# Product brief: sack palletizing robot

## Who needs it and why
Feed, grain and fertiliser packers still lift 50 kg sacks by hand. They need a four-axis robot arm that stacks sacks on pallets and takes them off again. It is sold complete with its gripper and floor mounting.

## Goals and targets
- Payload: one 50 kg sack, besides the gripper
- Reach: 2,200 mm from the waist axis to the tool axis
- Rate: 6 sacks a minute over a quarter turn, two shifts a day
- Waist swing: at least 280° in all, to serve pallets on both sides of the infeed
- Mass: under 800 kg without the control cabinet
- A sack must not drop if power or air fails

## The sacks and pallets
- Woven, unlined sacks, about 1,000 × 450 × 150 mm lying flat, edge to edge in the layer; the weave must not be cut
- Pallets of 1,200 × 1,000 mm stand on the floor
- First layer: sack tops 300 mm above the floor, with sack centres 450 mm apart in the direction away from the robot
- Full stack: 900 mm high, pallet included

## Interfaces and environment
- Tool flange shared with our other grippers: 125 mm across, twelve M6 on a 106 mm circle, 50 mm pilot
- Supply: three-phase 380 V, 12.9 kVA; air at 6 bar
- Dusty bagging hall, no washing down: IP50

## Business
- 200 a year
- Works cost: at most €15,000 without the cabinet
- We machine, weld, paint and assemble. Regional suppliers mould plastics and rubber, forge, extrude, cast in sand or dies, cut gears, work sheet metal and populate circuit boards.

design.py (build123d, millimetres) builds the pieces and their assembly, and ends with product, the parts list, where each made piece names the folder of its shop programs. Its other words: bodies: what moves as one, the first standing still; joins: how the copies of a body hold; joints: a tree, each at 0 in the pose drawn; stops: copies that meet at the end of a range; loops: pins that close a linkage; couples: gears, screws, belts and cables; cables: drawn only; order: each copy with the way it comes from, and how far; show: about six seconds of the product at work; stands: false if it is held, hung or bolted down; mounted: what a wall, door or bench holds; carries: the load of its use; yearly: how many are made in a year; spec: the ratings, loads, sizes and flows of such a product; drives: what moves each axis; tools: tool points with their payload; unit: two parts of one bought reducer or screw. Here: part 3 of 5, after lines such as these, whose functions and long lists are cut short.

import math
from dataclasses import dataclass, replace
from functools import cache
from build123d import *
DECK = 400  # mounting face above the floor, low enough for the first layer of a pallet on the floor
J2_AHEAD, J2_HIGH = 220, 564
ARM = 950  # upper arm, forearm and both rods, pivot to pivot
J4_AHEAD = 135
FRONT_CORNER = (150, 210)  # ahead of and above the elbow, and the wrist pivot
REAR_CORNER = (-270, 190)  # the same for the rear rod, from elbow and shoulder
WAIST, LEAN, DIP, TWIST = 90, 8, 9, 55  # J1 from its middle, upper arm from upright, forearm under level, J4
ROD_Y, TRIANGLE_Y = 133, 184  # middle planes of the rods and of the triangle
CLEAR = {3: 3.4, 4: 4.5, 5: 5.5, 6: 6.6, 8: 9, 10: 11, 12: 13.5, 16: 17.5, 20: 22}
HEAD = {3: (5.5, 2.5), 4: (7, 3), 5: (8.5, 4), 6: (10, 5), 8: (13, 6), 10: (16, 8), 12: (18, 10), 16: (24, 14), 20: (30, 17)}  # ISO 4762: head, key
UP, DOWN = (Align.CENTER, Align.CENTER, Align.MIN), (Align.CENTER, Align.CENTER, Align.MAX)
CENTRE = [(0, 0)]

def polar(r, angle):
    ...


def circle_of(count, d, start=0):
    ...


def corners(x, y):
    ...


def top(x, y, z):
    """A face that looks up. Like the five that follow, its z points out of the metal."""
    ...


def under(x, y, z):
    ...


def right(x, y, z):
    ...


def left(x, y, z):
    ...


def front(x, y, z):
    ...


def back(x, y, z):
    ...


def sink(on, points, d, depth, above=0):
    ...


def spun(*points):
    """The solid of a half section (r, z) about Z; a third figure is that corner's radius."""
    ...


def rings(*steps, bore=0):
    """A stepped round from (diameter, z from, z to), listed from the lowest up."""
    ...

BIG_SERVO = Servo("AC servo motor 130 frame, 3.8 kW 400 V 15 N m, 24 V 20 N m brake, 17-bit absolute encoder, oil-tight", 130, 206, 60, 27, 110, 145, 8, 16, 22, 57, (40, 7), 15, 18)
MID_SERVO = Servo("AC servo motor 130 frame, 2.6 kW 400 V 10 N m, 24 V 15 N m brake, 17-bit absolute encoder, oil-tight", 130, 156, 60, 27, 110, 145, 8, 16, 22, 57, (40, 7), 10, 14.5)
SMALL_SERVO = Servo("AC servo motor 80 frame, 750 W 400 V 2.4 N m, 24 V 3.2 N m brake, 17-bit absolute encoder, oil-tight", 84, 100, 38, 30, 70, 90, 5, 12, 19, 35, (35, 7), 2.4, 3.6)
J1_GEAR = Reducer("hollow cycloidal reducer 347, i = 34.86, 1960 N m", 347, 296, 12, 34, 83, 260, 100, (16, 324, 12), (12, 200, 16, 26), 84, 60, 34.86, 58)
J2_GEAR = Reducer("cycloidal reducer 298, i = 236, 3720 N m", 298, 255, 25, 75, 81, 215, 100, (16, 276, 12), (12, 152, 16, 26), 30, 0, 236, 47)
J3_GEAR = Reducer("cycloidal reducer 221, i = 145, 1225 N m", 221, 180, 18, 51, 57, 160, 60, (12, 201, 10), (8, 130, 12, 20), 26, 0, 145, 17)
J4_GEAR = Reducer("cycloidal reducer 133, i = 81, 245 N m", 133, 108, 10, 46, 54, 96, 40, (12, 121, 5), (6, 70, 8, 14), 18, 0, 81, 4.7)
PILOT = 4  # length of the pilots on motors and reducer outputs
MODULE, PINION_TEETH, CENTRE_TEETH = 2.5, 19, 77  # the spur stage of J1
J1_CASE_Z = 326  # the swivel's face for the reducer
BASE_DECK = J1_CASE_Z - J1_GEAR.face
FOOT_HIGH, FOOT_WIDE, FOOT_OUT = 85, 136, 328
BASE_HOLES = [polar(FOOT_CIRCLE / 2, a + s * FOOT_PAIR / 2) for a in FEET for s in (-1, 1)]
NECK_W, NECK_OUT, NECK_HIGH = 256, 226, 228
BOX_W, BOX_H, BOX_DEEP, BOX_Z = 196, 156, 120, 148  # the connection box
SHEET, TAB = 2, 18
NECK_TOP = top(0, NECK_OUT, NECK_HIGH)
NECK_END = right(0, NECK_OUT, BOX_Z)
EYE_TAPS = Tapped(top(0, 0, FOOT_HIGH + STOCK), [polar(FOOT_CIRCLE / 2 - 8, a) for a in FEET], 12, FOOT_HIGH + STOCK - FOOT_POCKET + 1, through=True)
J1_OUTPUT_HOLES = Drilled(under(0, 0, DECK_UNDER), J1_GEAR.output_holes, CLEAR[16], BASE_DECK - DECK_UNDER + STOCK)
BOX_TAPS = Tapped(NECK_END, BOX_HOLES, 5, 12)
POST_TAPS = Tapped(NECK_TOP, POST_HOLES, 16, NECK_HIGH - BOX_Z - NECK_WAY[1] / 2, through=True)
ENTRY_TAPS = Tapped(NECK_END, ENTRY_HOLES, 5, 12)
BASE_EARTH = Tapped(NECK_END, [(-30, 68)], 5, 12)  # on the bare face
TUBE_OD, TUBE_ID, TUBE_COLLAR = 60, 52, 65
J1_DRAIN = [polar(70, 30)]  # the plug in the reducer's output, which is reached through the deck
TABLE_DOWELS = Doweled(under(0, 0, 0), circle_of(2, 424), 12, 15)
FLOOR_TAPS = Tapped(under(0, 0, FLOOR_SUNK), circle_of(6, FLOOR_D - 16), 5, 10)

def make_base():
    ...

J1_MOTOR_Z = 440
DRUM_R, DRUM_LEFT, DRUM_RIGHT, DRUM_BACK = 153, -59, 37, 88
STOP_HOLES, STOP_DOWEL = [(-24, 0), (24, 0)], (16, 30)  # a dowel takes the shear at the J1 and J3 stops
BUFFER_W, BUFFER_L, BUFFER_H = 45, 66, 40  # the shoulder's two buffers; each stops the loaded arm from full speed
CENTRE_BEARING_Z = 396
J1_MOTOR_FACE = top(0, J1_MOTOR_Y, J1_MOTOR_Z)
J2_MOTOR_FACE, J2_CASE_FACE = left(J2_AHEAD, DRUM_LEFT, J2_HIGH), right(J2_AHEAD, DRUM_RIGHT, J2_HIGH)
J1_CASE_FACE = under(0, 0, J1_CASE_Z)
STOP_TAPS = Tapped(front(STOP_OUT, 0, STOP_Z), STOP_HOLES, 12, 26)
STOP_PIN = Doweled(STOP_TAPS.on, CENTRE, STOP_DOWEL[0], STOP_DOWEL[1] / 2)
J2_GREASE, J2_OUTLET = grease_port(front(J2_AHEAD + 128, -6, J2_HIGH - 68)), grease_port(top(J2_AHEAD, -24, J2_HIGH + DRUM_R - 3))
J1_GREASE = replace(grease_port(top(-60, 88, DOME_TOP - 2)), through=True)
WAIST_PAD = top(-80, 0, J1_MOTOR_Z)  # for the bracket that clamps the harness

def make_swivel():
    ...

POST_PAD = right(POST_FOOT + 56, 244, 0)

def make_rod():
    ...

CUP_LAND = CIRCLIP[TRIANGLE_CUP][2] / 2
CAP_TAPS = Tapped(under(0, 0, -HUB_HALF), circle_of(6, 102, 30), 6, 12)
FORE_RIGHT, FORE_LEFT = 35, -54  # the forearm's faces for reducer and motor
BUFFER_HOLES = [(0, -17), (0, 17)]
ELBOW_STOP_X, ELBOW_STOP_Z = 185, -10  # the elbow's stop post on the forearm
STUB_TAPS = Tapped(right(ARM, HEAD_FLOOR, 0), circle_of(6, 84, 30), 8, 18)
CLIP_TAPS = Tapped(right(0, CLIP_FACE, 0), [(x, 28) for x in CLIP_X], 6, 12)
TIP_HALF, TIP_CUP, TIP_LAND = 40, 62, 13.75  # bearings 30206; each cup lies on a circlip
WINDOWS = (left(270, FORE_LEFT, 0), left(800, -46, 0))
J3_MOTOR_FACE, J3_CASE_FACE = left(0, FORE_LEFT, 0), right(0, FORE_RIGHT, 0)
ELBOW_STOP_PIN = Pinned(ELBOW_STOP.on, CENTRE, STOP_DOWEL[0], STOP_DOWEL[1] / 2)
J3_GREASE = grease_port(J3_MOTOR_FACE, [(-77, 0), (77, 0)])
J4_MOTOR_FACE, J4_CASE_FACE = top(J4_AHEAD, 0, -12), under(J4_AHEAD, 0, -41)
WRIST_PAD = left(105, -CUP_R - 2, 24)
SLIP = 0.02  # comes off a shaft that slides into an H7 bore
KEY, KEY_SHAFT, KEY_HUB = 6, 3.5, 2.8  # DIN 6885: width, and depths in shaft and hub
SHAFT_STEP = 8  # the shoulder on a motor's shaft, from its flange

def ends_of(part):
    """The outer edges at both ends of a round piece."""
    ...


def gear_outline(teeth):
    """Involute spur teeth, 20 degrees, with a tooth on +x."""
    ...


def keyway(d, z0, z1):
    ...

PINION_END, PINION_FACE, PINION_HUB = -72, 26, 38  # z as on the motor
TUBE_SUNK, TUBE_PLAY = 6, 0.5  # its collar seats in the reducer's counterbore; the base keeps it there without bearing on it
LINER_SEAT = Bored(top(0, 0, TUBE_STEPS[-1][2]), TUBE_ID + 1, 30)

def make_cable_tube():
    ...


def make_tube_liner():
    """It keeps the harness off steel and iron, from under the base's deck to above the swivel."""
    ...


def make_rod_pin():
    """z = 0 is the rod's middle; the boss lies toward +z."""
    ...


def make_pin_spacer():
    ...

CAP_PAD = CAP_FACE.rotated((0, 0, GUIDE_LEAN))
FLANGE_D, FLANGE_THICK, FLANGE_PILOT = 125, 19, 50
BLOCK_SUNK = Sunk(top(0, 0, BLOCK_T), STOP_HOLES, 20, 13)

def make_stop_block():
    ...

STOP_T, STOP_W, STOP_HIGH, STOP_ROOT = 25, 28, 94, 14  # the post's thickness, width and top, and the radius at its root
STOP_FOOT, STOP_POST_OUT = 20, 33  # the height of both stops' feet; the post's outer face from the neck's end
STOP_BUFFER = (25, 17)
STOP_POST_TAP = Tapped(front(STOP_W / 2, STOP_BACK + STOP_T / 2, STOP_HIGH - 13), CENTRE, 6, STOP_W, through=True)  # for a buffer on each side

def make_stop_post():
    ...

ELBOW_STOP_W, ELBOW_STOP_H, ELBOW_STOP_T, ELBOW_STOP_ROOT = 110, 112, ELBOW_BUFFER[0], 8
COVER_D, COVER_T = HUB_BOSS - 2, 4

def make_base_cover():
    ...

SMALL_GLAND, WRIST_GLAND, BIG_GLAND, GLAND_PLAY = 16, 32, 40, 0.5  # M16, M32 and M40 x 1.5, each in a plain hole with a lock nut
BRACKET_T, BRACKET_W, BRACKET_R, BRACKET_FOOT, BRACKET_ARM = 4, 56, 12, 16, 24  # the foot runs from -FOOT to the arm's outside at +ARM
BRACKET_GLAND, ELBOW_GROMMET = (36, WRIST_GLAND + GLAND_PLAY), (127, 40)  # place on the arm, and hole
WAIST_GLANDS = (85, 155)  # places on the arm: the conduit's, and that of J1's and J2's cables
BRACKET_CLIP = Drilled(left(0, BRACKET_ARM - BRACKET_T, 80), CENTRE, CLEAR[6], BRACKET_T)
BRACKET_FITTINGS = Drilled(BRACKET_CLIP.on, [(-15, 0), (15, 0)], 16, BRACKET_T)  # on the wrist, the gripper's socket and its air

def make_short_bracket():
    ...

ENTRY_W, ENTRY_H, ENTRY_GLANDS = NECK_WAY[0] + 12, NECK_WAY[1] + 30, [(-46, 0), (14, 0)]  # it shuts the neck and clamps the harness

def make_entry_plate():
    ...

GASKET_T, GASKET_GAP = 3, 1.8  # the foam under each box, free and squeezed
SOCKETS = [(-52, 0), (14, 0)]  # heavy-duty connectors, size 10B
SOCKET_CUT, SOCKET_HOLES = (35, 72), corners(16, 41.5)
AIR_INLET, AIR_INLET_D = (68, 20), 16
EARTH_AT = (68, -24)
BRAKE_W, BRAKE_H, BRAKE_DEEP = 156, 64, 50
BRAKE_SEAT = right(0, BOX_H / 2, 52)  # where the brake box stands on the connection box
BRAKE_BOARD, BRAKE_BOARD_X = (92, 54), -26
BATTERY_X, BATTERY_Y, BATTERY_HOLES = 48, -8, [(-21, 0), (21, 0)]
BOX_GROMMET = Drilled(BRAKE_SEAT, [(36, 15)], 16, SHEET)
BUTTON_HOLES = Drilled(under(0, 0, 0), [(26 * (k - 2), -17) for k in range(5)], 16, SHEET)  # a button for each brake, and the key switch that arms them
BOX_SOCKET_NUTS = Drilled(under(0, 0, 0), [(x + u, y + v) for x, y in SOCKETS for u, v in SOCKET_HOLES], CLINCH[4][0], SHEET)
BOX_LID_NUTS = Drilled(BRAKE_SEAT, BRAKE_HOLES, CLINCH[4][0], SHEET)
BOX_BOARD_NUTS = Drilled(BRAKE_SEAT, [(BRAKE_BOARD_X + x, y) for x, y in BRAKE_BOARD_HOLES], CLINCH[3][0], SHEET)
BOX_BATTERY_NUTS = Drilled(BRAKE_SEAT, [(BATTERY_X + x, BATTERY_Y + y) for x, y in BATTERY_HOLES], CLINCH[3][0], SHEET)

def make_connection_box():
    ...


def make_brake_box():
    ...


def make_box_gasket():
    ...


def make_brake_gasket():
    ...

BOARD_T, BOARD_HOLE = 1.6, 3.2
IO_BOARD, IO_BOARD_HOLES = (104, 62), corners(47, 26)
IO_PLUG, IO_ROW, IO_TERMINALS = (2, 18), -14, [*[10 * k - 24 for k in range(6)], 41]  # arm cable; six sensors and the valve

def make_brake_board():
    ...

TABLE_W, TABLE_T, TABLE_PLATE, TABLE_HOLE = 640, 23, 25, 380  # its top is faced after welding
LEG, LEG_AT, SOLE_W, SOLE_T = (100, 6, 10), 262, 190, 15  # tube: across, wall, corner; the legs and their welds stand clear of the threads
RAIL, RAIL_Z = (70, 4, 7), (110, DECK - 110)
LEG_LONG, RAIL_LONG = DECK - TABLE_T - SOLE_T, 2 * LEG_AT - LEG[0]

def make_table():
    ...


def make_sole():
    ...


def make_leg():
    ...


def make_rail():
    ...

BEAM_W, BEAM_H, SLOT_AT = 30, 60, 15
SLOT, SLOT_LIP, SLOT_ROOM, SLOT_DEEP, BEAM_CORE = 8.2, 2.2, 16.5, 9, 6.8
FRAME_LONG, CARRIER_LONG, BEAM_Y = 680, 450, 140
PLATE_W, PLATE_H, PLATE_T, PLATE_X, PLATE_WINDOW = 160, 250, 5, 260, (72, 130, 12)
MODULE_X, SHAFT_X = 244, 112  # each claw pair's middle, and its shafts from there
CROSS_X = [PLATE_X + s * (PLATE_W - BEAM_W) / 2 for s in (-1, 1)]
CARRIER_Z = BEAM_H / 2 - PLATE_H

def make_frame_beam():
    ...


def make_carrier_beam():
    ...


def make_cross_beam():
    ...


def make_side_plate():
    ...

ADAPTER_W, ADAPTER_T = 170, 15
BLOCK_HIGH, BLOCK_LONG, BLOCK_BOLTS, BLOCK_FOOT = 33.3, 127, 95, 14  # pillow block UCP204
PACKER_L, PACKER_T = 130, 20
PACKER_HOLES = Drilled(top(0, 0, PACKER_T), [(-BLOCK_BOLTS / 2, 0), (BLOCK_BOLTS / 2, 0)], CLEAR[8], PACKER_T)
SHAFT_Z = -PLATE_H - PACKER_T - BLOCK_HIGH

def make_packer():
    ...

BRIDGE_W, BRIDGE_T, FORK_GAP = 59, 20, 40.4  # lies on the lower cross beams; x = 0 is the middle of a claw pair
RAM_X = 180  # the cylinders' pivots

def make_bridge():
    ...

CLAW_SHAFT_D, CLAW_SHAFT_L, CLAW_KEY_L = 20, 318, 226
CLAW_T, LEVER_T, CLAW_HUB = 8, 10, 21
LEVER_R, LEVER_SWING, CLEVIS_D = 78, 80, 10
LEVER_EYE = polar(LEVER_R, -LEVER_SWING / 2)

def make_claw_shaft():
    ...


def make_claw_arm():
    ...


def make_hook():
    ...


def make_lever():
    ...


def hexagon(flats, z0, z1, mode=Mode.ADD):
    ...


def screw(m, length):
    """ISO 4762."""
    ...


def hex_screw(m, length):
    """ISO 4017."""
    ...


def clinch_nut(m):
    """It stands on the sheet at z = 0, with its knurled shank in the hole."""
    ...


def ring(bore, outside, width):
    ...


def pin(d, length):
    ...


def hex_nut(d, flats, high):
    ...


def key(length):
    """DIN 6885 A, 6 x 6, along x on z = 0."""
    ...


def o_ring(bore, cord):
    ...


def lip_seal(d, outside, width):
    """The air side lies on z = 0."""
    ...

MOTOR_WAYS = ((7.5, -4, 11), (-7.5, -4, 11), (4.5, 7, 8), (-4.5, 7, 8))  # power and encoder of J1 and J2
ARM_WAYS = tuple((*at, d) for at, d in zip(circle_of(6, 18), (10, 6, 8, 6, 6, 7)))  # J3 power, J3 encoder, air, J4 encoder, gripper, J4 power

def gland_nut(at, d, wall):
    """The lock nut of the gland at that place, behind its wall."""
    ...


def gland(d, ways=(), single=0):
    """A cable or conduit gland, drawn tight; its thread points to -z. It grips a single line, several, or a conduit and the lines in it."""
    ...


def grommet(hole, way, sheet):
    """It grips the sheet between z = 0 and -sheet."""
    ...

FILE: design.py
@cache
def eye_bolt():
    with BuildPart() as part:
        add(rings((12, -20, 0), (30, 0, 7)))
        with Locations(right(0, 0, 27)):
            Torus(21, 6)
    return part.part


@cache
def screw_plug(m):
    """DIN 908, on its sealing ring."""
    with BuildPart() as part:
        add(rings((m, -0.75 * m, 0), (m + 5, 0, 4.5)))
        hexagon(m / 2, -1.5, 4.5, Mode.SUBTRACT)
    return part.part


def hole_plug():
    return spun((0, -12), (12, -12), (12.9, -9), (12.9, 0), (22, 0), (22, 2), (14, 5), (0, 6))


@cache
def stud_buffer(d, length, m, stud):
    with BuildPart() as part:
        add(rings((m, -stud, 0), (d, 0, length)))
        fillet(ends_of(part)[1], d / 8)
        hexagon(m / 2 + 1, length - m, length, Mode.SUBTRACT)
    return part.part


@cache
def block_buffer():
    with BuildPart() as part:
        Box(BUFFER_W, BUFFER_L, BUFFER_H, align=UP)
        fillet(part.edges().group_by(Axis.Z)[-1], 6)
        sink(top(0, 0, BUFFER_H), BUFFER_HOLES, CLEAR[8], BUFFER_H)
        sink(top(0, 0, BUFFER_H), BUFFER_HOLES, 15, BUFFER_H - 12)
    return part.part


# ---------------------------------------------------------------- servo motors
POWER_PLUG, SIGNAL_PLUG, SOCKET_HIGH = 23, 17, 12  # M23 x 1, M17 x 1
O_CORD = 3


def servo_inside(s):
    """Radii of the stator's outside and bore; bore, outside and width of the bearings; z of their inner faces."""
    return round(0.42 * s.side), round(0.26 * s.side), s.shaft + 3, 2 * s.shaft + 6, round(s.side / 9), s.flange + 8, s.body - 18


def servo_sockets(s):
    """Face and thread of the power socket and of the signal socket."""
    return [(front(s.side / 2, 0, s.body - 22), POWER_PLUG if s.side > 100 else SIGNAL_PLUG), (front(s.side / 2, 0, s.body + s.brake - 16), SIGNAL_PLUG)]


def servo_outline(s):
    """The square body, with a flute over each screw."""
    with BuildSketch() as outline:
        RectangleRounded(s.side, s.side, s.side / 12)
        with Locations(*[(1.25 * x, 1.25 * y) for x, y in s.holes]):
            RectangleRounded(0.35 * s.side, 0.35 * s.side, s.side / 16, mode=Mode.SUBTRACT)
    return outline.sketch


def servo_socket(on, d):
    with Locations(on.offset(-2)):
        Cylinder(d / 2, SOCKET_HIGH + 2, align=UP)
    sink(on.offset(SOCKET_HIGH), CENTRE, d - 5, SOCKET_HIGH - 3)


@cache
def servo_housing(s):
    outer, _, bore, outside, width, z0, z1 = servo_inside(s)
    with BuildPart() as part:
        with BuildSketch():
            RectangleRounded(s.side, s.side, s.side / 12)
        extrude(amount=s.flange)
        extrude(servo_outline(s), s.body)
        add(rings((s.pilot - SLIP, -PILOT, 0)))
        sink(top(0, 0, s.flange), s.holes, CLEAR[s.m], s.flange)
        add(rings((bore + 0.4, -PILOT, z0 - width), (outside, z0 - width, z0), (2 * outer, z0, z1), (outside, z1, z1 + width), (bore + 0.4, z1 + width, s.body)), mode=Mode.SUBTRACT)
        add(rings((s.pilot + 9, 0, 0.78 * O_CORD), bore=s.pilot + 1), mode=Mode.SUBTRACT)  # O-ring groove
        sink(under(0, 0, -PILOT), CENTRE, *s.seal)
        for turn in (90, 180, 270):  # cooling grooves
            with Locations(*[Rot(0, 0, turn) * Pos(s.side / 2, k * s.side / 9, s.flange + 12) for k in (-2, -1, 0, 1, 2)]):
                Box(5, s.side / 26, s.body - s.flange - 24, align=UP, mode=Mode.SUBTRACT)
        servo_socket(*servo_sockets(s)[0])
    return part.part


@cache
def servo_stator(s):
    outer, inner, *_, z0, z1 = servo_inside(s)
    return spun((inner + 3, z0 + 3), (outer - 4, z0 + 3), (outer - 4, z0 + 14), (outer, z0 + 14), (outer, z1 - 14), (outer - 4, z1 - 14), (outer - 4, z1 - 3), (inner + 3, z1 - 3), (inner, z1 - 14), (inner, z0 + 14))


def servo_bearing(s):
    _, _, bore, outside, width, *_ = servo_inside(s)
    return ring(bore + 0.08, outside, width)


def servo_seal(s):
    """Its lip looks into the gear room."""
    outside, width = s.seal
    with BuildPart() as part:
        with Locations(under(0, 0, width - PILOT)):
            add(lip_seal(servo_inside(s)[2], outside, width))
    return part.part


def servo_key(s):
    """Place and length of the key in the shaft."""
    return Location(front(s.shaft / 2 - KEY_SHAFT, 0, -(s.reach + SHAFT_STEP) / 2)) * Rot(0, 0, 90), 40 if s.reach > 50 else 20


@cache
def servo_rotor(s):
    _, inner, bore, _, _, z0, z1 = servo_inside(s)
    place, length = servo_key(s)
    with BuildPart() as part:
        add(rings((s.shaft - SLIP, -s.reach, -SHAFT_STEP), (bore, -SHAFT_STEP, z0 + 0.1), (bore + 6, z0 + 0.1, z0 + 14), (2 * inner - 1.4, z0 + 14, z1 - 14), (bore + 6, z1 - 14, z1 - 0.1),
                  (bore, z1 - 0.1, s.body + 4), (0.6 * s.side, s.body + 4, s.body + 9), (8, s.body + 9, s.body + s.brake + 12)))  # shaft, magnets, brake disc, encoder end
        add(place * key(length), mode=Mode.SUBTRACT)
        sink(under(0, 0, -s.reach), CENTRE, s.m, 18)
    return part.part


@cache
def servo_brake(s):
    end = s.body + s.brake
    with BuildPart() as part:
        extrude(Pos(0, 0, s.body) * servo_outline(s), s.brake)
        chamfer(part.edges().group_by(Axis.Z)[-1], 2)
        add(rings((0.4 * s.side, s.body, s.body + 3.8), (0.62 * s.side, s.body + 3.8, s.body + 9.2), (14, s.body + 9.2, end)), mode=Mode.SUBTRACT)
        add(rings((0.62 * s.side, s.body + 16, end - 8), bore=0.36 * s.side), mode=Mode.SUBTRACT)  # room of coil and springs
        with Locations(*[(x, y, end) for x, y in corners(0.43 * s.side, 0.23 * s.side)]):  # heads of the tie screws
            Cylinder(s.side / 32, 2, align=UP)
        servo_socket(*servo_sockets(s)[1])
    return part.part


@cache
def servo_encoder(s):
    end = s.body + s.brake
    return rings((48, end, end + 16), (44, end + 16, end + 20), bore=8.2)


@cache
def servo_cap(s):
    end = s.body + s.brake
    with BuildPart() as part:
        add(rings((76, end, end + s.cap)))
        fillet(ends_of(part)[1], 3)
        add(rings((70, end, end + s.cap - 3)), mode=Mode.SUBTRACT)
    return part.part


PLUG_LONG = 40


@cache
def motor_plug(d):
    """A keyed round plug; z = 0 is the foot of its socket."""
    with BuildPart() as part:
        add(rings((d + 4, 2, 20), (d + 1, 20, PLUG_LONG - 6), (d - 4, PLUG_LONG - 6, PLUG_LONG)))
        sink(under(0, 0, 2), CENTRE, d, SOCKET_HIGH - 2)
    return part.part


# ---------------------------------------------------------------- reducers
RING_PINS = 30  # the discs stand centred in the ring, and the wheels have no teeth


def reducer_bearings(g):
    """Bore and width of the main bearings, and z of each."""
    a, b, *_ = g.zones
    width = round(0.17 * (g.face + g.sunk))
    return round(0.86 * g.output), width, (a - width, b)


def output_seal_seat(g):
    """Outside and width of the lip seal between case and output, and z of the case's end, where it sits."""
    width = max(6, round(0.05 * g.output))
    return g.output + 2 * width, width, g.face - 12 if g.hollow else g.case


def crank_d(g):
    return round(0.1 * g.output)


@cache
def reducer_case(g):
    a, b, *_ = g.zones
    m = g.case_screws[2]
    *seal, end = output_seal_seat(g)
    with BuildPart() as part:
        tail = [(g.spigot + 4, g.case, end)] if g.hollow else []
        add(rings((g.spigot - SLIP, -g.sunk, 0), (g.d, 0, g.case), *tail, bore=g.output + 0.4))
        sink(top(0, 0, end), CENTRE, *seal)
        add(rings((g.spigot, -g.sunk / 2 - 2, -g.sunk / 2 + 2), bore=g.spigot - 1.56 * O_CORD), mode=Mode.SUBTRACT)  # O-ring groove
        add(rings((g.d, 0.4 * g.case, 0.4 * g.case + 1.5), bore=g.d - 2), mode=Mode.SUBTRACT)
        sink(top(0, 0, g.case), g.case_holes, CLEAR[m], g.case)
        sink(top(0, 0, g.case), g.case_holes, HEAD[m][0] + 1, g.case - g.grip)
        with Locations(*[(x, y, a + 0.5) for x, y in circle_of(RING_PINS, g.output + 0.4)]):  # the ring of pins
            Cylinder(0.022 * g.output, b - a - 1, align=UP)
    return part.part


def reducer_bearing(g):
    bore, width, _ = reducer_bearings(g)
    return ring(bore + 0.1, g.output + 0.4, width)


def reducer_seal(g):
    outside, width, end = output_seal_seat(g)
    with BuildPart() as part:
        with Locations(under(0, 0, end)):
            add(lip_seal(g.output, outside, width))
    return part.part


def wheel_d(g):
    return g.cranks - g.sun - 0.6


@cache
def reducer_output(g):
    a, b, w0, w1 = g.zones
    bore, width, (z0, z1) = reducer_bearings(g)
    with BuildPart() as part:
        add(rings((g.output, -g.sunk, z0 - 0.1), (bore, z0 - 0.1, a), bore=75.1 if g.hollow else 0.3 * g.output))
        add(rings((bore, b, z1 + width + 0.1), (g.output, z1 + width + 0.1, g.face), (g.pilot - SLIP, g.face, g.face + PILOT), bore=g.hollow))
        with Locations(*[(x, y, a) for x, y in circle_of(3, g.cranks + 0.06 * g.output, 60)]):  # posts through the discs
            Cylinder(0.08 * g.output, b - a, align=UP)
        sink(top(0, 0, max(w1, b + 8) + 2), circle_of(3, g.cranks), crank_d(g), g.face + g.sunk)
        if g.hollow:
            sink(top(0, 0, g.face + PILOT), CENTRE, TUBE_COLLAR, TUBE_SUNK)
            sink(top(0, 0, g.face), J1_DRAIN, 16, 15)
            sink(top(0, 0, g.face), J1_DRAIN, 12, g.face - b)
        else:
            sink(top(0, 0, w1 + 0.5), circle_of(3, g.cranks), wheel_d(g) + 2, w1 - w0 + 1)
            sink(top(0, 0, w1 + 3), CENTRE, g.sun + 0.6, w1 + 3 - b)
        sink(top(0, 0, g.face), g.output_holes, *g.output_screws[2:])
        d, length, points = g.dowel
        sink(top(0, 0, g.face), points, d, length / 2)
    return part.part


@cache
def reducer_disc(g):
    a, b, *_ = g.zones
    thick, (crest, flank, trough) = (b - a) / 2 - 0.5, [share * g.output for share in (0.475, 0.467, 0.459)]
    with BuildPart() as part:
        with BuildSketch():
            with BuildLine():
                for k in range(RING_PINS - 1):  # one lobe less than the ring has pins
                    points = [polar(r, 360 * (k + n / 4) / (RING_PINS - 1)) for n, r in enumerate((flank, crest, flank, trough, flank))]
                    ThreePointArc(*points[:3])
                    ThreePointArc(*points[2:])
            make_face()
            Circle(0.15 * g.output, mode=Mode.SUBTRACT)
        extrude(amount=thick)
        sink(top(0, 0, thick), circle_of(3, g.cranks + 0.06 * g.output, 60), 0.19 * g.output, thick)
        sink(top(0, 0, thick), circle_of(3, g.cranks), crank_d(g) + 4, thick)
    return part.part


@cache
def reducer_crank(g):
    a, b, w0, w1 = g.zones
    d = crank_d(g)
    with BuildPart() as part:
        add(rings((d, min(w0, -g.sunk), a + 0.2), (d + 4, a + 0.2, b - 0.2), (d, b - 0.2, max(w1, b + 8))))
        add(rings((wheel_d(g), w0, w1)))
    return part.part


INPUT_WEB = 8


@cache
def input_gear(g, s, gap):
    """In the motor's coordinates; `gap` lies between its flange and the reducer's."""
    end, hub = -gap - g.zones[3], -s.reach - INPUT_WEB
    with BuildPart() as part:
        add(rings((g.sun, end, hub), (min(s.shaft + 14, round(0.29 * g.output)), hub, -SHAFT_STEP)))
        add(rings((HEAD[s.m][0] + 1, end, hub), (CLEAR[s.m], hub, -s.reach - 1), (s.shaft, -s.reach - 1, 0)), mode=Mode.SUBTRACT)
        keyway(s.shaft, -s.reach - 1, 0)
    return part.part


def centre_gear():
    """The hollow input of the J1 reducer, at its height in the swivel."""
    _, _, w0, w1 = J1_GEAR.zones
    wheel, sun = J1_MOTOR_Z + PINION_END + 2, (J1_CASE_Z - w1, J1_CASE_Z - w0)
    with BuildPart() as part:
        add(rings((75, J1_CASE_Z, sun[0]), (J1_GEAR.sun, sun[0], CENTRE_BEARING_Z), (75, CENTRE_BEARING_Z, CENTRE_BEARING_Z + 10)))
        add(rings((J1_GEAR.sun, sun[1] + 1, wheel), bore=76), mode=Mode.SUBTRACT)
        add(rings((J1_GEAR.sun, wheel + PINION_FACE - 6, CENTRE_BEARING_Z), bore=80), mode=Mode.SUBTRACT)
        extrude(Pos(0, 0, wheel) * gear_outline(CENTRE_TEETH), PINION_FACE - 6)
        sink(top(0, 0, J1_MOTOR_Z), CENTRE, TUBE_OD + 4, J1_MOTOR_Z)
    return part.part


# ---------------------------------------------------------------- electric fittings
SOCKET_FLANGE, SOCKET_HIGH_10B = 4, 26

@cache
def heavy_socket():
    with BuildPart() as part:
        with BuildSketch():
            RectangleRounded(43, 93, 4)
        extrude(amount=SOCKET_FLANGE)
        with BuildSketch():
            RectangleRounded(43, 73, 5)
        extrude(amount=SOCKET_HIGH_10B)
        Box(SOCKET_CUT[0] - 3, SOCKET_CUT[1] - 8, 12, align=DOWN)  # the insert
        sink(top(0, 0, SOCKET_FLANGE), SOCKET_HOLES, CLEAR[4], SOCKET_FLANGE)
    return part.part


@cache
def heavy_hood():
    with BuildPart() as part:
        with BuildSketch(Plane.XY.offset(SOCKET_HIGH_10B)):
            RectangleRounded(43, 73, 5)
        extrude(amount=56, taper=2)
        fillet(part.edges().group_by(Axis.Z)[-1], 2.5)
        with Locations((0, 0, SOCKET_HIGH_10B)):
            Box(49, 50, 10, align=UP)  # the locking lever
        add(rings((30, SOCKET_HIGH_10B + 56, SOCKET_HIGH_10B + 70), bore=20))
    return part.part


BUTTON_LONG = 20


def push_button():
    return rings((12, -BUTTON_LONG, -14), (16, -14, 0), (18, 0, 2))


def key_switch():
    with BuildPart() as part:
        add(rings((12, -BUTTON_LONG, -14), (16, -14, 0), (19, 0, 5)))
        with Locations((0, 0, 5)):
            Box(8, 2, 8, align=DOWN, mode=Mode.SUBTRACT)
    return part.part


PANEL_SOCKET, PANEL_PLUG = 12, 46  # M12 x 1; the far end of the plug


def panel_socket():
    """It goes into its bracket from behind, with its cable on."""
    with BuildPart() as part:
        add(rings((16, -10, 5), (PANEL_SOCKET, 5, 14)))
        hexagon(19, -BRACKET_T - 4, -BRACKET_T)
        sink(top(0, 0, 14), CENTRE, 8, 8)
    return part.part


def panel_plug():
    """z = 0 is the foot of its socket."""
    with BuildPart() as part:
        add(rings((15, 6, 18), (14, 18, PANEL_PLUG - 6), (9, PANEL_PLUG - 6, PANEL_PLUG)))
        sink(under(0, 0, 6), CENTRE, PANEL_SOCKET, 8)
    return part.part


def battery():
    with BuildPart() as part:
        Box(50, 18, 2, align=UP)
        with Locations(front(0, 0, 9)):
            Cylinder(8.5, 32)
        sink(top(0, 0, 2), BATTERY_HOLES, CLEAR[3], 2)
    return part.part


STANDOFF = 6


@cache
def standoff():
    with BuildPart() as part:
        hexagon(5.5, 0, STANDOFF)
        add(rings((3, -4, 0)))
        sink(top(0, 0, STANDOFF), CENTRE, 3, 5)
    return part.part


CASE_L, CASE_W, CASE_H, CASE_LID, CASE_WALL, CASE_BOSS = 158, 90, 46, 14, 3, 9  # a stock enclosure
LID_HOLES = corners(72, 38)
CASE_FIX = [(x, y) for x in (-61, 61) for y in (25, -5)]
GRIPPER_GLANDS = [*[(left(x, -CASE_W / 2, 30), SMALL_GLAND) for x in (-4, 24, 52)], (right(IO_PLUG[0], CASE_W / 2, 30), SMALL_GLAND)]
FOREARM_CASE_H = 66
FOREARM_GLANDS = [(face(-24, s * CASE_W / 2, 34), BIG_GLAND) for face, s in ((right, 1), (left, -1))]  # the plugs pass both holes, and the nuts turn clear of the floor


def enclosure(high, fix, glands, window=None):
    with BuildPart() as part:
        with BuildSketch():
            RectangleRounded(CASE_L, CASE_W, 6)
        extrude(amount=high)
        with BuildSketch(Plane.XY.offset(CASE_WALL)):
            RectangleRounded(CASE_L - 2 * CASE_WALL, CASE_W - 2 * CASE_WALL, 3)
            with Locations(*LID_HOLES):
                Circle(5.5, mode=Mode.SUBTRACT)
        extrude(amount=high, mode=Mode.SUBTRACT)
        sink(top(0, 0, high), LID_HOLES, 4, 12)
        sink(top(0, 0, CASE_WALL), fix, CLEAR[5], CASE_WALL)
        for on, d in glands:
            sink(on, CENTRE, d + GLAND_PLAY, CASE_WALL)
        if window:
            Box(*window, 2 * CASE_WALL, mode=Mode.SUBTRACT)
        else:
            with Locations(*IO_BOARD_HOLES):
                Cylinder(3.5, CASE_BOSS, align=UP)
            sink(top(0, 0, CASE_BOSS), IO_BOARD_HOLES, 3, 7.5)
    return part.part


@cache
def enclosure_lid():
    with BuildPart() as part:
        with BuildSketch():
            RectangleRounded(CASE_L, CASE_W, 6)
        extrude(amount=CASE_LID)
        fillet(part.edges().group_by(Axis.Z)[-1], 2)
        with BuildSketch():
            RectangleRounded(CASE_L - 2 * CASE_WALL, CASE_W - 2 * CASE_WALL, 3)
            with Locations(*LID_HOLES):
                Circle(5.5, mode=Mode.SUBTRACT)
        extrude(amount=CASE_LID - CASE_WALL, mode=Mode.SUBTRACT)
        sink(top(0, 0, CASE_LID), LID_HOLES, CLEAR[4], CASE_LID)
        sink(top(0, 0, CASE_LID), LID_HOLES, 8, CASE_LID - 6)
    return part.part


PROBE_HIGH = 34


def probe():
    """A plunger switch that hangs through the bridge; the sack pushes its rod up."""
    with BuildPart() as part:
        add(rings((6, -205, -125), (9, -125, -30), (12, -30, 0), (17, 0, PROBE_HIGH)))
        hexagon(19, 0, 6)
    return part.part


# ---------------------------------------------------------------- bought parts of the gripper
G18, G18_PITCH = 9.728, 0.907  # G1/8
NUT_THICK = 5


@cache
def slot_nut(m):
    """The profile's face is z = 0; the slot runs along x. A sprung ball keeps it where it is put."""
    low = -SLOT_LIP - NUT_THICK
    half = [(3.9, -0.6), (3.9, -SLOT_LIP), (7.8, -SLOT_LIP), (7.8, -5), (5.6, low)]
    with BuildPart() as part:
        with BuildSketch(Plane.YZ.offset(-8)):
            Polygon(*[(-y, z) for y, z in half], *half[::-1], align=None)
        extrude(amount=20)
        with Locations((8, 0, 2.5 - SLOT_DEEP)):
            Sphere(2.5)
        sink(Plane.XY, CENTRE, m, SLOT_DEEP)
    return part.part


NIPPLE = Pos(0, 0, BLOCK_HIGH) * Rot(0, -35, 0) * Pos(0, 0, 39)  # the tip of a pillow block's grease nipple
NIPPLE_HEAD = [(5.5, -6, -4), (6.5, -4, 0)]  # its neck and head, DIN 71412


def pillow_block():
    """UCP204, with its outer ring: the foot lies on z = 0 and the shaft along y."""
    with BuildPart() as part:
        with BuildSketch():
            RectangleRounded(BLOCK_LONG, 38, 11)
        extrude(amount=BLOCK_FOOT)
        fillet(part.edges().group_by(Axis.Z)[-1], 2)
        with BuildSketch(Plane.XZ):
            with Locations((0, BLOCK_HIGH)):
                Circle(31.7)
            Polygon((-35, 7), (35, 7), (31.7, BLOCK_HIGH), (-31.7, BLOCK_HIGH), align=None)
        extrude(amount=11.5, both=True)
        with Locations(NIPPLE):
            add(rings((7, -12, -6), *NIPPLE_HEAD))
        with Locations(right(0, 0, BLOCK_HIGH)):
            add(rings((46, -13, -8.5), (28.3, -8.5, -3), (34.1, -3, 3), (28.3, 3, 8.5), (46, 8.5, 13)), mode=Mode.SUBTRACT)
        with BuildSketch():
            with Locations(*PACKER_HOLES.points):
                SlotOverall(18, 13)
        extrude(amount=BLOCK_FOOT, mode=Mode.SUBTRACT)
    return part.part


@cache
def nipple_cap():
    """Its lip snaps in behind the nipple's head."""
    with BuildPart() as cap:
        add(spun((0, -6), (5, -6), (5, 2, 3), (0, 2)))
        add(rings(*NIPPLE_HEAD), mode=Mode.SUBTRACT)
    return cap.part


GRUBS = [Plane((*polar((CLAW_SHAFT_D - SLIP) / 2 + 5, a), 14.6), (0, 0, 1), (*polar(1, a), 0)) for a in (30, 150)]


def pillow_ring():
    """The inner ring with its balls, along z; the grub screws are at its long end."""
    with BuildPart() as part:
        add(rings((28.2, -12.7, -2.9), (34, -2.9, 2.9), (28.2, 2.9, 18.3), bore=CLAW_SHAFT_D))
        for on in GRUBS:
            sink(on, CENTRE, 6, 6)
    return part.part


RAM_BORE, RAM_ROD, RAM_STROKE, RAM_PISTON, RAM_FLATS = 32, 12, 100, 16, 40
RAM_PIVOT = Vector(RAM_X - SHAFT_X, CARRIER_Z + BEAM_H / 2 + BRIDGE_T / 2 - SHAFT_Z)  # from the claw shaft
RAM_LONG = (RAM_PIVOT - Vector(LEVER_EYE)).length
RAM_TILT = math.degrees(math.asin((RAM_PIVOT.X - LEVER_EYE[0]) / RAM_LONG))
RAM_ROOM = 30  # where the bore begins
RAM_PORTS = [back(-RAM_FLATS / 2, 0, z) for z in (22, 158)]
RAM_PIVOTS = [right(0, RAM_FLATS / 2, 0), left(0, -RAM_FLATS / 2, 0)]


def ram_barrel():
    """A round air cylinder with pivot threads in its front cap, at z = 0."""
    with BuildPart() as part:
        add(rings((24, -22, -10), (43, -10, 32), (39, 32, 146), (43, 146, 170)))
        Box(RAM_FLATS, RAM_FLATS, 400, mode=Mode.INTERSECT)
        add(rings((RAM_ROD + 0.1, -22, RAM_ROOM), (RAM_BORE, RAM_ROOM, RAM_ROOM + RAM_STROKE + RAM_PISTON)), mode=Mode.SUBTRACT)
        for on in RAM_PIVOTS:
            sink(on, CENTRE, 6, 11)
        for on in RAM_PORTS:
            sink(on, CENTRE, G18, 6)
            sink(on, CENTRE, 3, 13)
        add(rings((18, 18, 162)), mode=Mode.SUBTRACT)  # the cushion rooms
    return part.part


def ram_rod():
    """Piston, rod and clevis, run out; the clevis pin is at z = 0."""
    piston = RAM_LONG + RAM_ROOM
    with BuildPart() as part:
        with Locations((0, 0, -12)):
            Box(20, 20, 42, align=UP)
        chamfer(part.edges().filter_by(Axis.Y).group_by(Axis.Z)[0], 5)
        with Locations((0, 0, -12)):
            Box(20, LEVER_T + 0.4, 38, align=UP, mode=Mode.SUBTRACT)
        add(rings((18, 30, 42), (RAM_ROD, 42, piston), (RAM_BORE - 0.1, piston, piston + RAM_PISTON)))
        sink(right(0, 10, 0), CENTRE, CLEVIS_D, 20)
    return part.part


def clevis_pin():
    return rings((CLEVIS_D - 0.06, -14, -11.15), (8, -11.15, -10.1), (CLEVIS_D - 0.06, -10.1, 10), (15, 10, 13))


def e_clip():
    with BuildPart() as part:
        add(ring(8, 16, 1))
        with Locations((6, 0, 0)):
            Box(12, 6.6, 3, mode=Mode.SUBTRACT)
    return part.part


def shoulder_screw():
    """ISO 7379, 8 x 10, M6; its shoulder ends at z = 0."""
    with BuildPart() as part:
        add(rings((6, -9.5, 0), (7.96, 0, 10), (13, 10, 15.5)))
        hexagon(4, 12, 15.5, Mode.SUBTRACT)
    return part.part


ELBOW_HIGH, ELBOW_LONG = 13, 20


@cache
def air_elbow():
    """Its tube leaves toward +y."""
    with BuildPart() as part:
        add(rings((G18, -5, 0), (12, 0, ELBOW_HIGH + 6)))
        hexagon(12, 0, 5)
        with Locations(right(0, 0, ELBOW_HIGH)):
            Cylinder(5.8, ELBOW_LONG, align=UP)
        sink(right(0, ELBOW_LONG, ELBOW_HIGH), CENTRE, 8, 12)
        sink(right(0, ELBOW_LONG, ELBOW_HIGH), CENTRE, 4.5, ELBOW_LONG)
        sink(top(0, 0, ELBOW_HIGH + 3), CENTRE, 5, ELBOW_HIGH + 8)
    return part.part


FITTING_LONG = 18


@cache
def air_fitting():
    with BuildPart() as part:
        add(rings((G18, -6, 0), (13, 0, FITTING_LONG), bore=5))
        hexagon(13, 0, 6)
        sink(top(0, 0, FITTING_LONG), CENTRE, 8, 12)
        sink(top(0, 0, FITTING_LONG), CENTRE, 5, 30)
    return part.part


@cache
def air_bulkhead():
    with BuildPart() as part:
        add(rings((AIR_INLET_D, -20, 0), (15, 0, 16)))
        hexagon(19, 0, 5)
        sink(top(0, 0, 16), CENTRE, 8.2, 36)
    return part.part


def silencer():
    return spun((0, -6), (G18 / 2, -6), (G18 / 2, 0), (6.5, 0), (6.5, 4), (5, 12), (2, 12), (2, 18), (0, 18))


VALVE_W, VALVE_T = 36, 22
VALVE_HOLES = [(4, 0), (4, -2 * SLOT_AT)]
VALVE_OUTLETS = [back(-VALVE_W / 2, y, VALVE_T / 2) for y in (12, -10)]
VALVE_INLET, VALVE_EXHAUSTS = front(VALVE_W / 2, -2, VALVE_T / 2), [front(VALVE_W / 2, y, VALVE_T / 2) for y in (16, -20)]


def valve_body():
    with BuildPart() as part:
        with Locations((0, -4, 0)):
            Box(VALVE_W, 66, VALVE_T, align=UP)
        fillet(part.edges().filter_by(Axis.Y), 1.5)
        sink(top(0, 0, VALVE_T), VALVE_HOLES, CLEAR[5], VALVE_T)
        for on in (*VALVE_OUTLETS, VALVE_INLET, *VALVE_EXHAUSTS):
            sink(on, CENTRE, G18, 8)
    return part.part


def valve_coil():
    """Both pilots, side by side under one plug."""
    with BuildPart() as part:
        with Locations((0, -52, 1)):
            Box(30, 30, VALVE_T - 1, align=UP)
        with Locations((-4, -52, VALVE_T)):
            Box(22, 28, 24, align=UP)  # its plug
        chamfer(part.edges().filter_by(Axis.Y), 1)
    return part.part


SPLITTER_L, SPLITTER_W, SPLITTER_H = 76, 30, 44
SPLITTER_HOLES = [(-31, 0), (31, 0)]
SPLITTER_ROWS = (10, 25)
SPLITTER_IN = [right(x, SPLITTER_W / 2, z) for x, z in zip((-10, 10), SPLITTER_ROWS[::-1])]
SPLITTER_OUT = [left(x, -SPLITTER_W / 2, z) for x in (-21, -7, 7, 21) for z in SPLITTER_ROWS]
SPLITTER_BLEEDS = [right(x, SPLITTER_W / 2, 35) for x in (4, 21)]  # G1/8, side by side for one thumb, well above the needles


def splitter():
    """Two galleries, each with one inlet and four outlets for push-in tube, and a port for a bleed valve."""
    with BuildPart() as part:
        Box(SPLITTER_L, SPLITTER_W, SPLITTER_H, align=UP)
        chamfer(part.edges().filter_by(Axis.Y).group_by(Axis.Z)[-1], 3)
        sink(top(0, 0, SPLITTER_H), SPLITTER_HOLES, CLEAR[5], SPLITTER_H)
        for on in SPLITTER_IN + SPLITTER_OUT:
            with Locations(on):
                Cylinder(6, 3, align=UP)
            sink(on.offset(3), CENTRE, 8, 10)
            sink(on, CENTRE, 5, SPLITTER_W / 2)
        sink(front(24, 0, 0), [(0, z) for z in SPLITTER_ROWS], 6, 48)  # the galleries
        for on, z in zip(SPLITTER_BLEEDS, SPLITTER_ROWS[::-1]):
            sink(on, CENTRE, G18, 6)
            sink(on, CENTRE, 5, 11)
            sink(top(on.origin.X, 6.5, on.origin.Z), CENTRE, 4, on.origin.Z - z)
            sink(right(on.origin.X, 9, z), CENTRE, 5, 9)
    return part.part


@cache
def bleed_valve():
    """Pushed, its button vents the port; turned a quarter, it stays in."""
    with BuildPart() as part:
        add(rings((G18, -5, 0), (12, 0, 12), (6, 12, 16), (14, 16, 20)))
        hexagon(13, 0, 6)
        sink(front(6, 0, 9), CENTRE, 2.5, 3)  # its exhaust
    return part.part


REED_Z = RAM_ROOM + 4  # its band lies over the piston's magnet when the claws are shut
REED_LEAD = (23, 0, REED_Z + 26)


def reed_switch():
    """On its band round the barrel."""
    with BuildPart() as part:
        add(ring(39, 40.6, 9))
        with Locations((23, 0, 13)):
            Box(6.6, 8, 26)
    return part.part


# ---------------------------------------------------------------- where the links stand
ROOT = Pos(0, 0, DECK) * Rot(0, 0, -90)  # base and swivel
SHOULDER = ROOT * Pos(J2_AHEAD, 0, J2_HIGH)
UPPER = SHOULDER * Rot(0, LEAN - 90, 0)
ELBOW = UPPER * Pos(ARM, 0, 0) * Rot(0, 90 - LEAN, 0)
FORE = ELBOW * Rot(0, DIP, 0)
WRIST = FORE * Pos(ARM, 0, 0) * Rot(0, -DIP, 0)
TOOL = WRIST * Pos(J4_AHEAD, 0, 0) * Rot(0, 0, TWIST)
FLIP = Rot(180, 0, 0)


def on(frame, face, z=0, turn=0):
    return frame * Location(face) * Pos(0, 0, z) * Rot(0, 0, turn)


def each(frame, holes, z=0):
    """A place over every hole of a pattern, z above its face."""
    return [on(frame, holes.on, z) * Pos(x, y) for x, y in holes.points]


def over(frame, points, z=0):
    return [frame * Pos(x, y, z) for x, y in points]


POST = SHOULDER * Pos(REAR_CORNER[0], 0, REAR_CORNER[1]) * Rot(0, -90, 0)
TRIANGLE = on(ELBOW, left(0, TRIANGLE_Y, 0))
PIVOTS = [on(frame, face(corner[0], ROD_Y, corner[1])) for frame, face, corner in
          ((SHOULDER, right, REAR_CORNER), (ELBOW, right, REAR_CORNER), (ELBOW, right, FRONT_CORNER), (WRIST, left, FRONT_CORNER))]
RODS = [PIVOTS[0] * Rot(0, 0, LEAN - 90), PIVOTS[2] * Rot(0, 0, DIP)]
STUB, CAP = on(UPPER, STUB_TAPS.on), on(TRIANGLE, CAP_TAPS.on)
WRIST_AXLE = on(WRIST, right(0, 0, 0))
ELBOW_CUPS = [on(TRIANGLE, top(0, 0, CUP_LAND)), on(TRIANGLE, under(0, 0, -CUP_LAND))]
WRIST_CUPS = [on(FORE, right(ARM, TIP_LAND, 0)), on(FORE, left(ARM, -TIP_LAND, 0))]

GEARS = (J1_GEAR, J2_GEAR, J3_GEAR, J4_GEAR)
SERVOS = (BIG_SERVO, BIG_SERVO, MID_SERVO, SMALL_SERVO)
CASES = [on(ROOT, J1_CASE_FACE), on(ROOT, J2_CASE_FACE), on(FORE, J3_CASE_FACE), on(WRIST, J4_CASE_FACE)]
OUTPUTS = [CASES[0], on(UPPER, right(0, DRUM_RIGHT, 0)), on(UPPER, right(ARM, FORE_RIGHT, 0)), on(TOOL, under(0, 0, J4_CASE_FACE.origin.Z))]
MOTORS = [on(ROOT, J1_MOTOR_FACE, turn=180), on(ROOT, J2_MOTOR_FACE, turn=180), on(FORE, J3_MOTOR_FACE, turn=-90), on(WRIST, J4_MOTOR_FACE, turn=180)]  # sockets toward +x
ROTORS = [MOTORS[0] * Rot(0, 0, -90), *MOTORS[1:]]
GAPS = [(motor.position - case.position).length for motor, case in zip(MOTORS, CASES)]
PLUGS = [[on(motor, face) for face, _ in servo_sockets(s)] for motor, s in zip(MOTORS, SERVOS)]
FLANGE = OUTPUTS[3] * Pos(0, 0, J4_GEAR.face)

BOX = on(ROOT, left(0, NECK_OUT + GASKET_GAP + BOX_DEEP, BOX_Z))
BOX_END, BOX_ROOF = on(BOX, under(0, 0, 0)), on(BOX, BRAKE_SEAT)
EARTH_STUD = BOX_END * Pos(*EARTH_AT, -SHEET) * FLIP
BRAKE_BOX = BOX_ROOF * Pos(0, 0, GASKET_GAP + BRAKE_DEEP) * FLIP
ENTRY, BASE_EARTH_STUD = on(ROOT, NECK_END), each(ROOT, BASE_EARTH)[0]
STOP_POST = on(ROOT, NECK_TOP)
FOREARM_STOP = on(FORE, Plane((ELBOW_STOP_X - ELBOW_STOP_T / 2, FORE_RIGHT, ELBOW_STOP_Z), (0, 0, -1), (1, 0, 0)))
STOP_BLOCK = on(ROOT, STOP_TAPS.on)
BRACKETS = [on(POST, POST_PAD, turn=-90), on(WRIST, WRIST_PAD), on(CAP, CAP_PAD), on(ROOT, WAIST_PAD, turn=90)]
CLIPS = [on(BRACKETS[0], BRACKET_CLIP.on), *each(UPPER, CLIP_TAPS)]
ELBOW_GUIDE = on(BRACKETS[2], right(0, BRACKET_ARM, ELBOW_GROMMET[0]))
WRIST_CLAMP = on(BRACKETS[1], left(0, BRACKET_ARM - BRACKET_T, BRACKET_GLAND[0]))
WRIST_SOCKET, WRIST_AIR = each(BRACKETS[1], BRACKET_FITTINGS)
MOTOR_ENTRY, ARM_ENTRY = [on(ENTRY, under(x, y, 0), turn=180) for x, y in ENTRY_GLANDS]  # the harness is clamped here and on the swivel, with 0.6 m between to twist in
ARM_CLAMP, MOTOR_CLAMP = [on(BRACKETS[3], right(0, BRACKET_ARM, z), turn=180) for z in WAIST_GLANDS]
TUBE = ROOT * Pos(0, 0, BASE_DECK - PILOT - 1)
FORE_BOX, FORE_COVER = [on(FORE, window) for window in WINDOWS]
TOP_GLAND, ELBOW_GLAND = [on(FORE_BOX, face, turn=180) for face, _ in FOREARM_GLANDS]
COVER_GLAND = FORE_COVER * Pos(0, 0, COVER_T) * Rot(0, 0, -90)

GRIP = TOOL * Pos(0, 0, J4_CASE_FACE.origin.Z - J4_GEAR.face - FLANGE_THICK - ADAPTER_T)
FRAME_BEAMS = [GRIP * Pos(0, s * BEAM_Y, -BEAM_H / 2) for s in (-1, 1)]
PAIRS = [GRIP * Rot(0, 0, turn) * Pos(MODULE_X, 0, 0) for turn in (0, 180)]
CARRIERS = [pair * Pos(0, s * BEAM_Y, CARRIER_Z) for pair in PAIRS for s in (-1, 1)]
CROSS_BEAMS = [GRIP * Pos(s * x, 0, z) * Rot(0, 0, 90) for z in (-BEAM_H / 2, CARRIER_Z) for s in (1, -1) for x in CROSS_X]
PLATES = [on(GRIP, face(s * PLATE_X, k * (BEAM_Y + BEAM_W / 2), -PLATE_H / 2)) for face, k in ((left, -1), (right, 1)) for s in (1, -1)]
BRIDGES = [pair * Pos(0, 0, CARRIER_Z + BEAM_H / 2) for pair in PAIRS]
CLAWS = [on(pair * Rot(0, 0, turn), left(SHAFT_X, 0, SHAFT_Z)) for pair in PAIRS for turn in (0, 180)]  # x outward, y up, z along the shaft
PACKERS = [on(claw, left(0, -PLATE_H - SHAFT_Z, s * BEAM_Y)) for claw in CLAWS for s in (-1, 1)]
BLOCKS = [at * Pos(0, 0, PACKER_T) * Rot(0, 0, 180 * (k // 2 in (1, 2))) for k, at in enumerate(PACKERS)]  # all nipples to one side
BLOCK_RINGS = [claw * turn * Pos(0, 0, -BEAM_Y) for claw in CLAWS for turn in (Rot(0, 0, 180), FLIP)]
RAMS = [on(claw * Pos(RAM_PIVOT), right(0, 0, 0)) * Rot(0, RAM_TILT, 0) for claw in CLAWS]
RAM_ELBOWS = [on(ram, port, turn=turn) for ram in RAMS for port, turn in zip(RAM_PORTS, (0, 180))]
FRAME_FRONT = -BEAM_Y - BEAM_W / 2
GRIP_BOX = on(GRIP, left(-62, FRAME_FRONT, -40))
GRIP_GLANDS = [on(GRIP_BOX, face) for face, _ in GRIPPER_GLANDS]
VALVE = on(GRIP, left(128, FRAME_FRONT, -SLOT_AT))
SPLITTER = on(GRIP, under(88, -BEAM_Y, -BEAM_H))
LEGS = [Pos(x, y, SOLE_T) for x, y in corners(LEG_AT, LEG_AT)]
RAILS = [Rot(0, 0, turn) * Location(front(-RAIL_LONG / 2, -LEG_AT, z)) for z in RAIL_Z for turn in (0, 90, 180, 270)]


def bearings_of(k):
    *_, width, z0, z1 = servo_inside(SERVOS[k])
    return [MOTORS[k] * Pos(0, 0, z) * servo_bearing(SERVOS[k]) for z in (z0 - width, z1)]


def main_bearings(k):
    return [CASES[k] * Pos(0, 0, z) * reducer_bearing(GEARS[k]) for z in reducer_bearings(GEARS[k])[2]]


def discs(k):
    a, b, *_ = GEARS[k].zones
    return [OUTPUTS[k] * Pos(0, 0, z + 0.25) * reducer_disc(GEARS[k]) for z in (a, (a + b) / 2)]


def cranks(k):
    return [at * reducer_crank(GEARS[k]) for at in over(OUTPUTS[k], circle_of(3, GEARS[k].cranks))]


def spigot_ring(k):
    return CASES[k] * Pos(0, 0, -GEARS[k].sunk / 2) * o_ring(GEARS[k].spigot - 5, O_CORD)


def flange_ring(k):
    return MOTORS[k] * Pos(0, 0, 0.39 * O_CORD) * o_ring(SERVOS[k].pilot + 2, O_CORD)


def dowels(frame, holes, length):
    """Pins that go half their length into a link."""
    return [at * pin(holes.d, length) for at in each(frame, holes, -length / 2)]


def output_pin(k):
    d, length, (point,) = GEARS[k].dowel
    return OUTPUTS[k] * Pos(*point, GEARS[k].face - length / 2) * pin(d, length)


def case_screws(k, length):
    return [at * screw(GEARS[k].case_screws[2], length) for at in over(CASES[k], GEARS[k].case_holes, GEARS[k].grip)]


if __name__ == "__main__":
    leg, rail, sole, rod, rod_pin, spacer, short_bracket = make_leg(), make_rail(), make_sole(), make_rod(), make_rod_pin(), make_pin_spacer(), make_short_bracket()
    frame_beam, carrier_beam, cross_beam, side_plate, packer, bridge = make_frame_beam(), make_carrier_beam(), make_cross_beam(), make_side_plate(), make_packer(), make_bridge()
    claw_shaft, claw_arm, hook, lever = make_claw_shaft(), make_claw_arm(), make_hook(), make_lever()
    block, block_ring, barrel_part, rod_part = pillow_block(), pillow_ring(), ram_barrel(), ram_rod()
    assembly = Compound(children=[
        *[at * Pos(0, 0, -SOLE_T) * sole for at in LEGS],  # Sole
        *[at * leg for at in LEGS],  # Leg
        *[at * rail for at in RAILS],  # Rail
        ROOT * Pos(0, 0, -TABLE_T) * make_table(),  # Table-1
        *[at * pin(TABLE_DOWELS.d, 30) for at in each(ROOT, TABLE_DOWELS, 1 - TABLE_DOWELS.depth)],  # Table dowel

        ROOT * make_base(),  # Base-1
        on(ROOT, FLOOR_TAPS.on) * make_base_cover(),  # Base cover-1
        *[at * screw(5, 10) for at in each(ROOT, FLOOR_TAPS, SHEET)],  # Base cover screw
        *[at * ring(21, 37, 3) for at in over(ROOT, BASE_HOLES, FOOT_HIGH)],  # Foot washer
        *[at * screw(20, 110) for at in over(ROOT, BASE_HOLES, FOOT_HIGH + 3)],  # Foot screw
        *[at * eye_bolt() for at in each(ROOT, EYE_TAPS)],  # Eye bolt
        STOP_POST * make_stop_post(),  # Stop post-1
        *[at * hex_screw(16, 45) for at in each(ROOT, POST_TAPS, STOP_FOOT)],  # Stop foot screw
        *[on(STOP_POST, STOP_POST_TAP.on) * side * stud_buffer(*STOP_BUFFER, 6, 10) for side in (Pos(), Pos(0, 0, -STOP_W) * FLIP)],  # Stop buffer
        ENTRY * make_entry_plate(),  # Entry plate-1
        *[at * screw(5, 10) for at in each(ROOT, ENTRY_TAPS, SHEET)],  # Entry plate screw
        *[at * gland(BIG_GLAND, MOTOR_WAYS) for at in (MOTOR_ENTRY, MOTOR_CLAMP)],  # Harness gland
        ARM_ENTRY * gland(BIG_GLAND, ARM_WAYS),  # Arm gland-1
        *[gland_nut(at, BIG_GLAND, t) for at, t in ((MOTOR_ENTRY, SHEET), (ARM_ENTRY, SHEET), (MOTOR_CLAMP, BRACKET_T), (ARM_CLAMP, BRACKET_T))],  # Gland nut
        BASE_EARTH_STUD * Pos(0, 0, 1) * screw(5, 10),  # Base earth screw-1
        ENTRY * make_box_gasket(),  # Box gasket-1
        BOX * make_connection_box(),  # Connection box-1
        *[at * screw(5, 12) for at in each(ROOT, BOX_TAPS, GASKET_GAP + SHEET)],  # Box screw
        *[at * FLIP * clinch_nut(4) for holes in (BOX_SOCKET_NUTS, BOX_LID_NUTS) for at in each(BOX, holes, -SHEET)],  # Clinch nut
        *[at * FLIP * clinch_nut(3) for holes in (BOX_BOARD_NUTS, BOX_BATTERY_NUTS) for at in each(BOX, holes, -SHEET)],  # Small clinch nut
        BOX_END * Pos(*SOCKETS[0]) * heavy_socket(),  # Harness socket-1
        BOX_END * Pos(*SOCKETS[0]) * heavy_hood(),  # Harness hood-1
        BOX_END * Pos(*SOCKETS[1]) * heavy_socket(),  # Signal socket-1
        BOX_END * Pos(*SOCKETS[1]) * heavy_hood(),  # Signal hood-1
        *[at * screw(4, 8) for at in each(BOX, BOX_SOCKET_NUTS, SOCKET_FLANGE)],  # Socket screw
        BOX_END * Pos(*AIR_INLET) * air_bulkhead(),  # Air inlet-1
        BOX_END * Pos(*AIR_INLET, -SHEET - 4) * hex_nut(AIR_INLET_D, 19, 4),  # Air inlet nut-1
        BOX_END * Pos(*EARTH_AT) * screw(5, 12),  # Earth screw-1
        *[at * ring(5.3, 10, 1) for at in (EARTH_STUD, EARTH_STUD * Pos(0, 0, 1), BASE_EARTH_STUD)],  # Earth ring terminal
        EARTH_STUD * Pos(0, 0, 2) * hex_nut(5, 8, 4.7),  # Earth nut-1
        each(BOX, BOX_GROMMET)[0] * grommet(16, 11, SHEET),  # Box grommet-1
        *[at * standoff() for at in each(BOX, BOX_BOARD_NUTS)],  # Standoff
        BOX_ROOF * Pos(BRAKE_BOARD_X, 0, STANDOFF) * make_brake_board(),  # Brake board-1
        *[at * screw(3, 5) for at in each(BOX, BOX_BOARD_NUTS, STANDOFF + BOARD_T)],  # Brake board screw
        BOX_ROOF * Pos(BATTERY_X, BATTERY_Y) * battery(),  # Encoder battery-1
        *[at * screw(3, 6) for at in each(BOX, BOX_BATTERY_NUTS, 2)],  # Battery screw
        BOX_ROOF * make_brake_gasket(),  # Brake gasket-1
        BRAKE_BOX * make_brake_box(),  # Brake box-1
        *[at * push_button() for at in each(BRAKE_BOX, BUTTON_HOLES)[:4]],  # Brake release button
        each(BRAKE_BOX, BUTTON_HOLES)[4] * key_switch(),  # Brake key switch-1
        *[at * hex_nut(16, 19, 3) for at in each(BRAKE_BOX, BUTTON_HOLES, -SHEET - 3)],  # Button nut
        *[at * screw(4, 8) for at in each(BOX, BOX_LID_NUTS, GASKET_GAP + SHEET)],  # Brake box screw

        CASES[0] * reducer_case(J1_GEAR),  # J1 reducer case-1
        *main_bearings(0),  # J1 main bearing
        CASES[0] * reducer_seal(J1_GEAR),  # J1 lip seal-1
        OUTPUTS[0] * reducer_output(J1_GEAR),  # J1 reducer output-1
        *discs(0),  # J1 cycloid disc
        *cranks(0),  # J1 crank
        ROOT * Rot(0, 0, 90) * centre_gear(),  # J1 centre gear-1
        spigot_ring(0),  # J1 spigot ring-1
        *case_screws(0, 40),  # J1 case screw
        *[at * screw(16, 50) for at in each(ROOT, J1_OUTPUT_HOLES)],  # J1 output screw
        *[output_pin(k) for k in range(3)],  # Output dowel
        TUBE * make_cable_tube(),  # Cable tube-1
        on(TUBE, LINER_SEAT.on) * make_tube_liner(),  # Tube liner-1
        ROOT * Pos(0, 0, CENTRE_BEARING_Z) * ring(75, 82, 10),  # Centre bearing inner ring-1

        ROOT * Pos(0, 0, CENTRE_BEARING_Z) * ring(82.1, 95, 10),  # Centre bearing outer ring-1
        ROOT * Pos(0, 0, J1_MOTOR_Z) * FLIP * lip_seal(TUBE_OD, 80, 8),  # Tube seal-1
        ROOT * make_swivel(),  # Swivel-1
        STOP_BLOCK * make_stop_block(),  # Stop block-1
        *[at * screw(12, 40) for at in each(STOP_BLOCK, BLOCK_SUNK, -BLOCK_SUNK.depth)],  # Stop block screw
        *[*dowels(ROOT, STOP_PIN, STOP_DOWEL[1]), *dowels(FORE, ELBOW_STOP_PIN, STOP_DOWEL[1])],  # Stop dowel
        *[at * screw_plug(16) for at in (*each(ROOT, J1_GREASE), *each(ROOT, J2_GREASE), *each(ROOT, J2_OUTLET), *each(FORE, J3_GREASE), *over(OUTPUTS[0], J1_DRAIN, J1_GEAR.face))],  # Grease plug

        *[at * servo_housing(BIG_SERVO) for at in MOTORS[:2]],  # Big servo housing
        *[at * servo_stator(BIG_SERVO) for at in MOTORS[:2]],  # Big servo stator
        *[*bearings_of(0), *bearings_of(1)],  # Big servo bearing
        *[at * servo_seal(BIG_SERVO) for at in MOTORS[:2]],  # Big servo lip seal
        *[at * servo_rotor(BIG_SERVO) for at in ROTORS[:2]],  # Big servo rotor
        *[at * servo_brake(BIG_SERVO) for at in MOTORS[:2]],  # Big servo brake
        *[at * servo_encoder(BIG_SERVO) for at in MOTORS[:2]],  # Big servo encoder
        *[at * servo_cap(BIG_SERVO) for at in MOTORS[:2]],  # Big servo cap
        MOTORS[2] * servo_housing(MID_SERVO),  # Elbow servo housing-1
        MOTORS[2] * servo_stator(MID_SERVO),  # Elbow servo stator-1
        *bearings_of(2),  # Elbow servo bearing
        MOTORS[2] * servo_seal(MID_SERVO),  # Elbow servo lip seal-1
        ROTORS[2] * servo_rotor(MID_SERVO),  # Elbow servo rotor-1
        MOTORS[2] * servo_brake(MID_SERVO),  # Elbow servo brake-1
        MOTORS[2] * servo_encoder(MID_SERVO),  # Elbow servo encoder-1
        MOTORS[2] * servo_cap(MID_SERVO),  # Elbow servo cap-1
        MOTORS[3] * servo_housing(SMALL_SERVO),  # Wrist servo housing-1
        MOTORS[3] * servo_stator(SMALL_SERVO),  # Wrist servo stator-1
        *bearings_of(3),  # Wrist servo bearing
        MOTORS[3] * servo_seal(SMALL_SERVO),  # Wrist servo lip seal-1
        ROTORS[3] * servo_rotor(SMALL_SERVO),  # Wrist servo rotor-1
        MOTORS[3] * servo_brake(SMALL_SERVO),  # Wrist servo brake-1
        MOTORS[3] * servo_encoder(SMALL_SERVO),  # Wrist servo encoder-1
        MOTORS[3] * servo_cap(SMALL_SERVO),  # Wrist servo cap-1
        *[flange_ring(k) for k in range(3)],  # Motor ring
        flange_ring(3),  # Wrist motor ring-1
        *[at * servo_key(BIG_SERVO)[0] * key(40) for at in ROTORS[:3]],  # Motor key
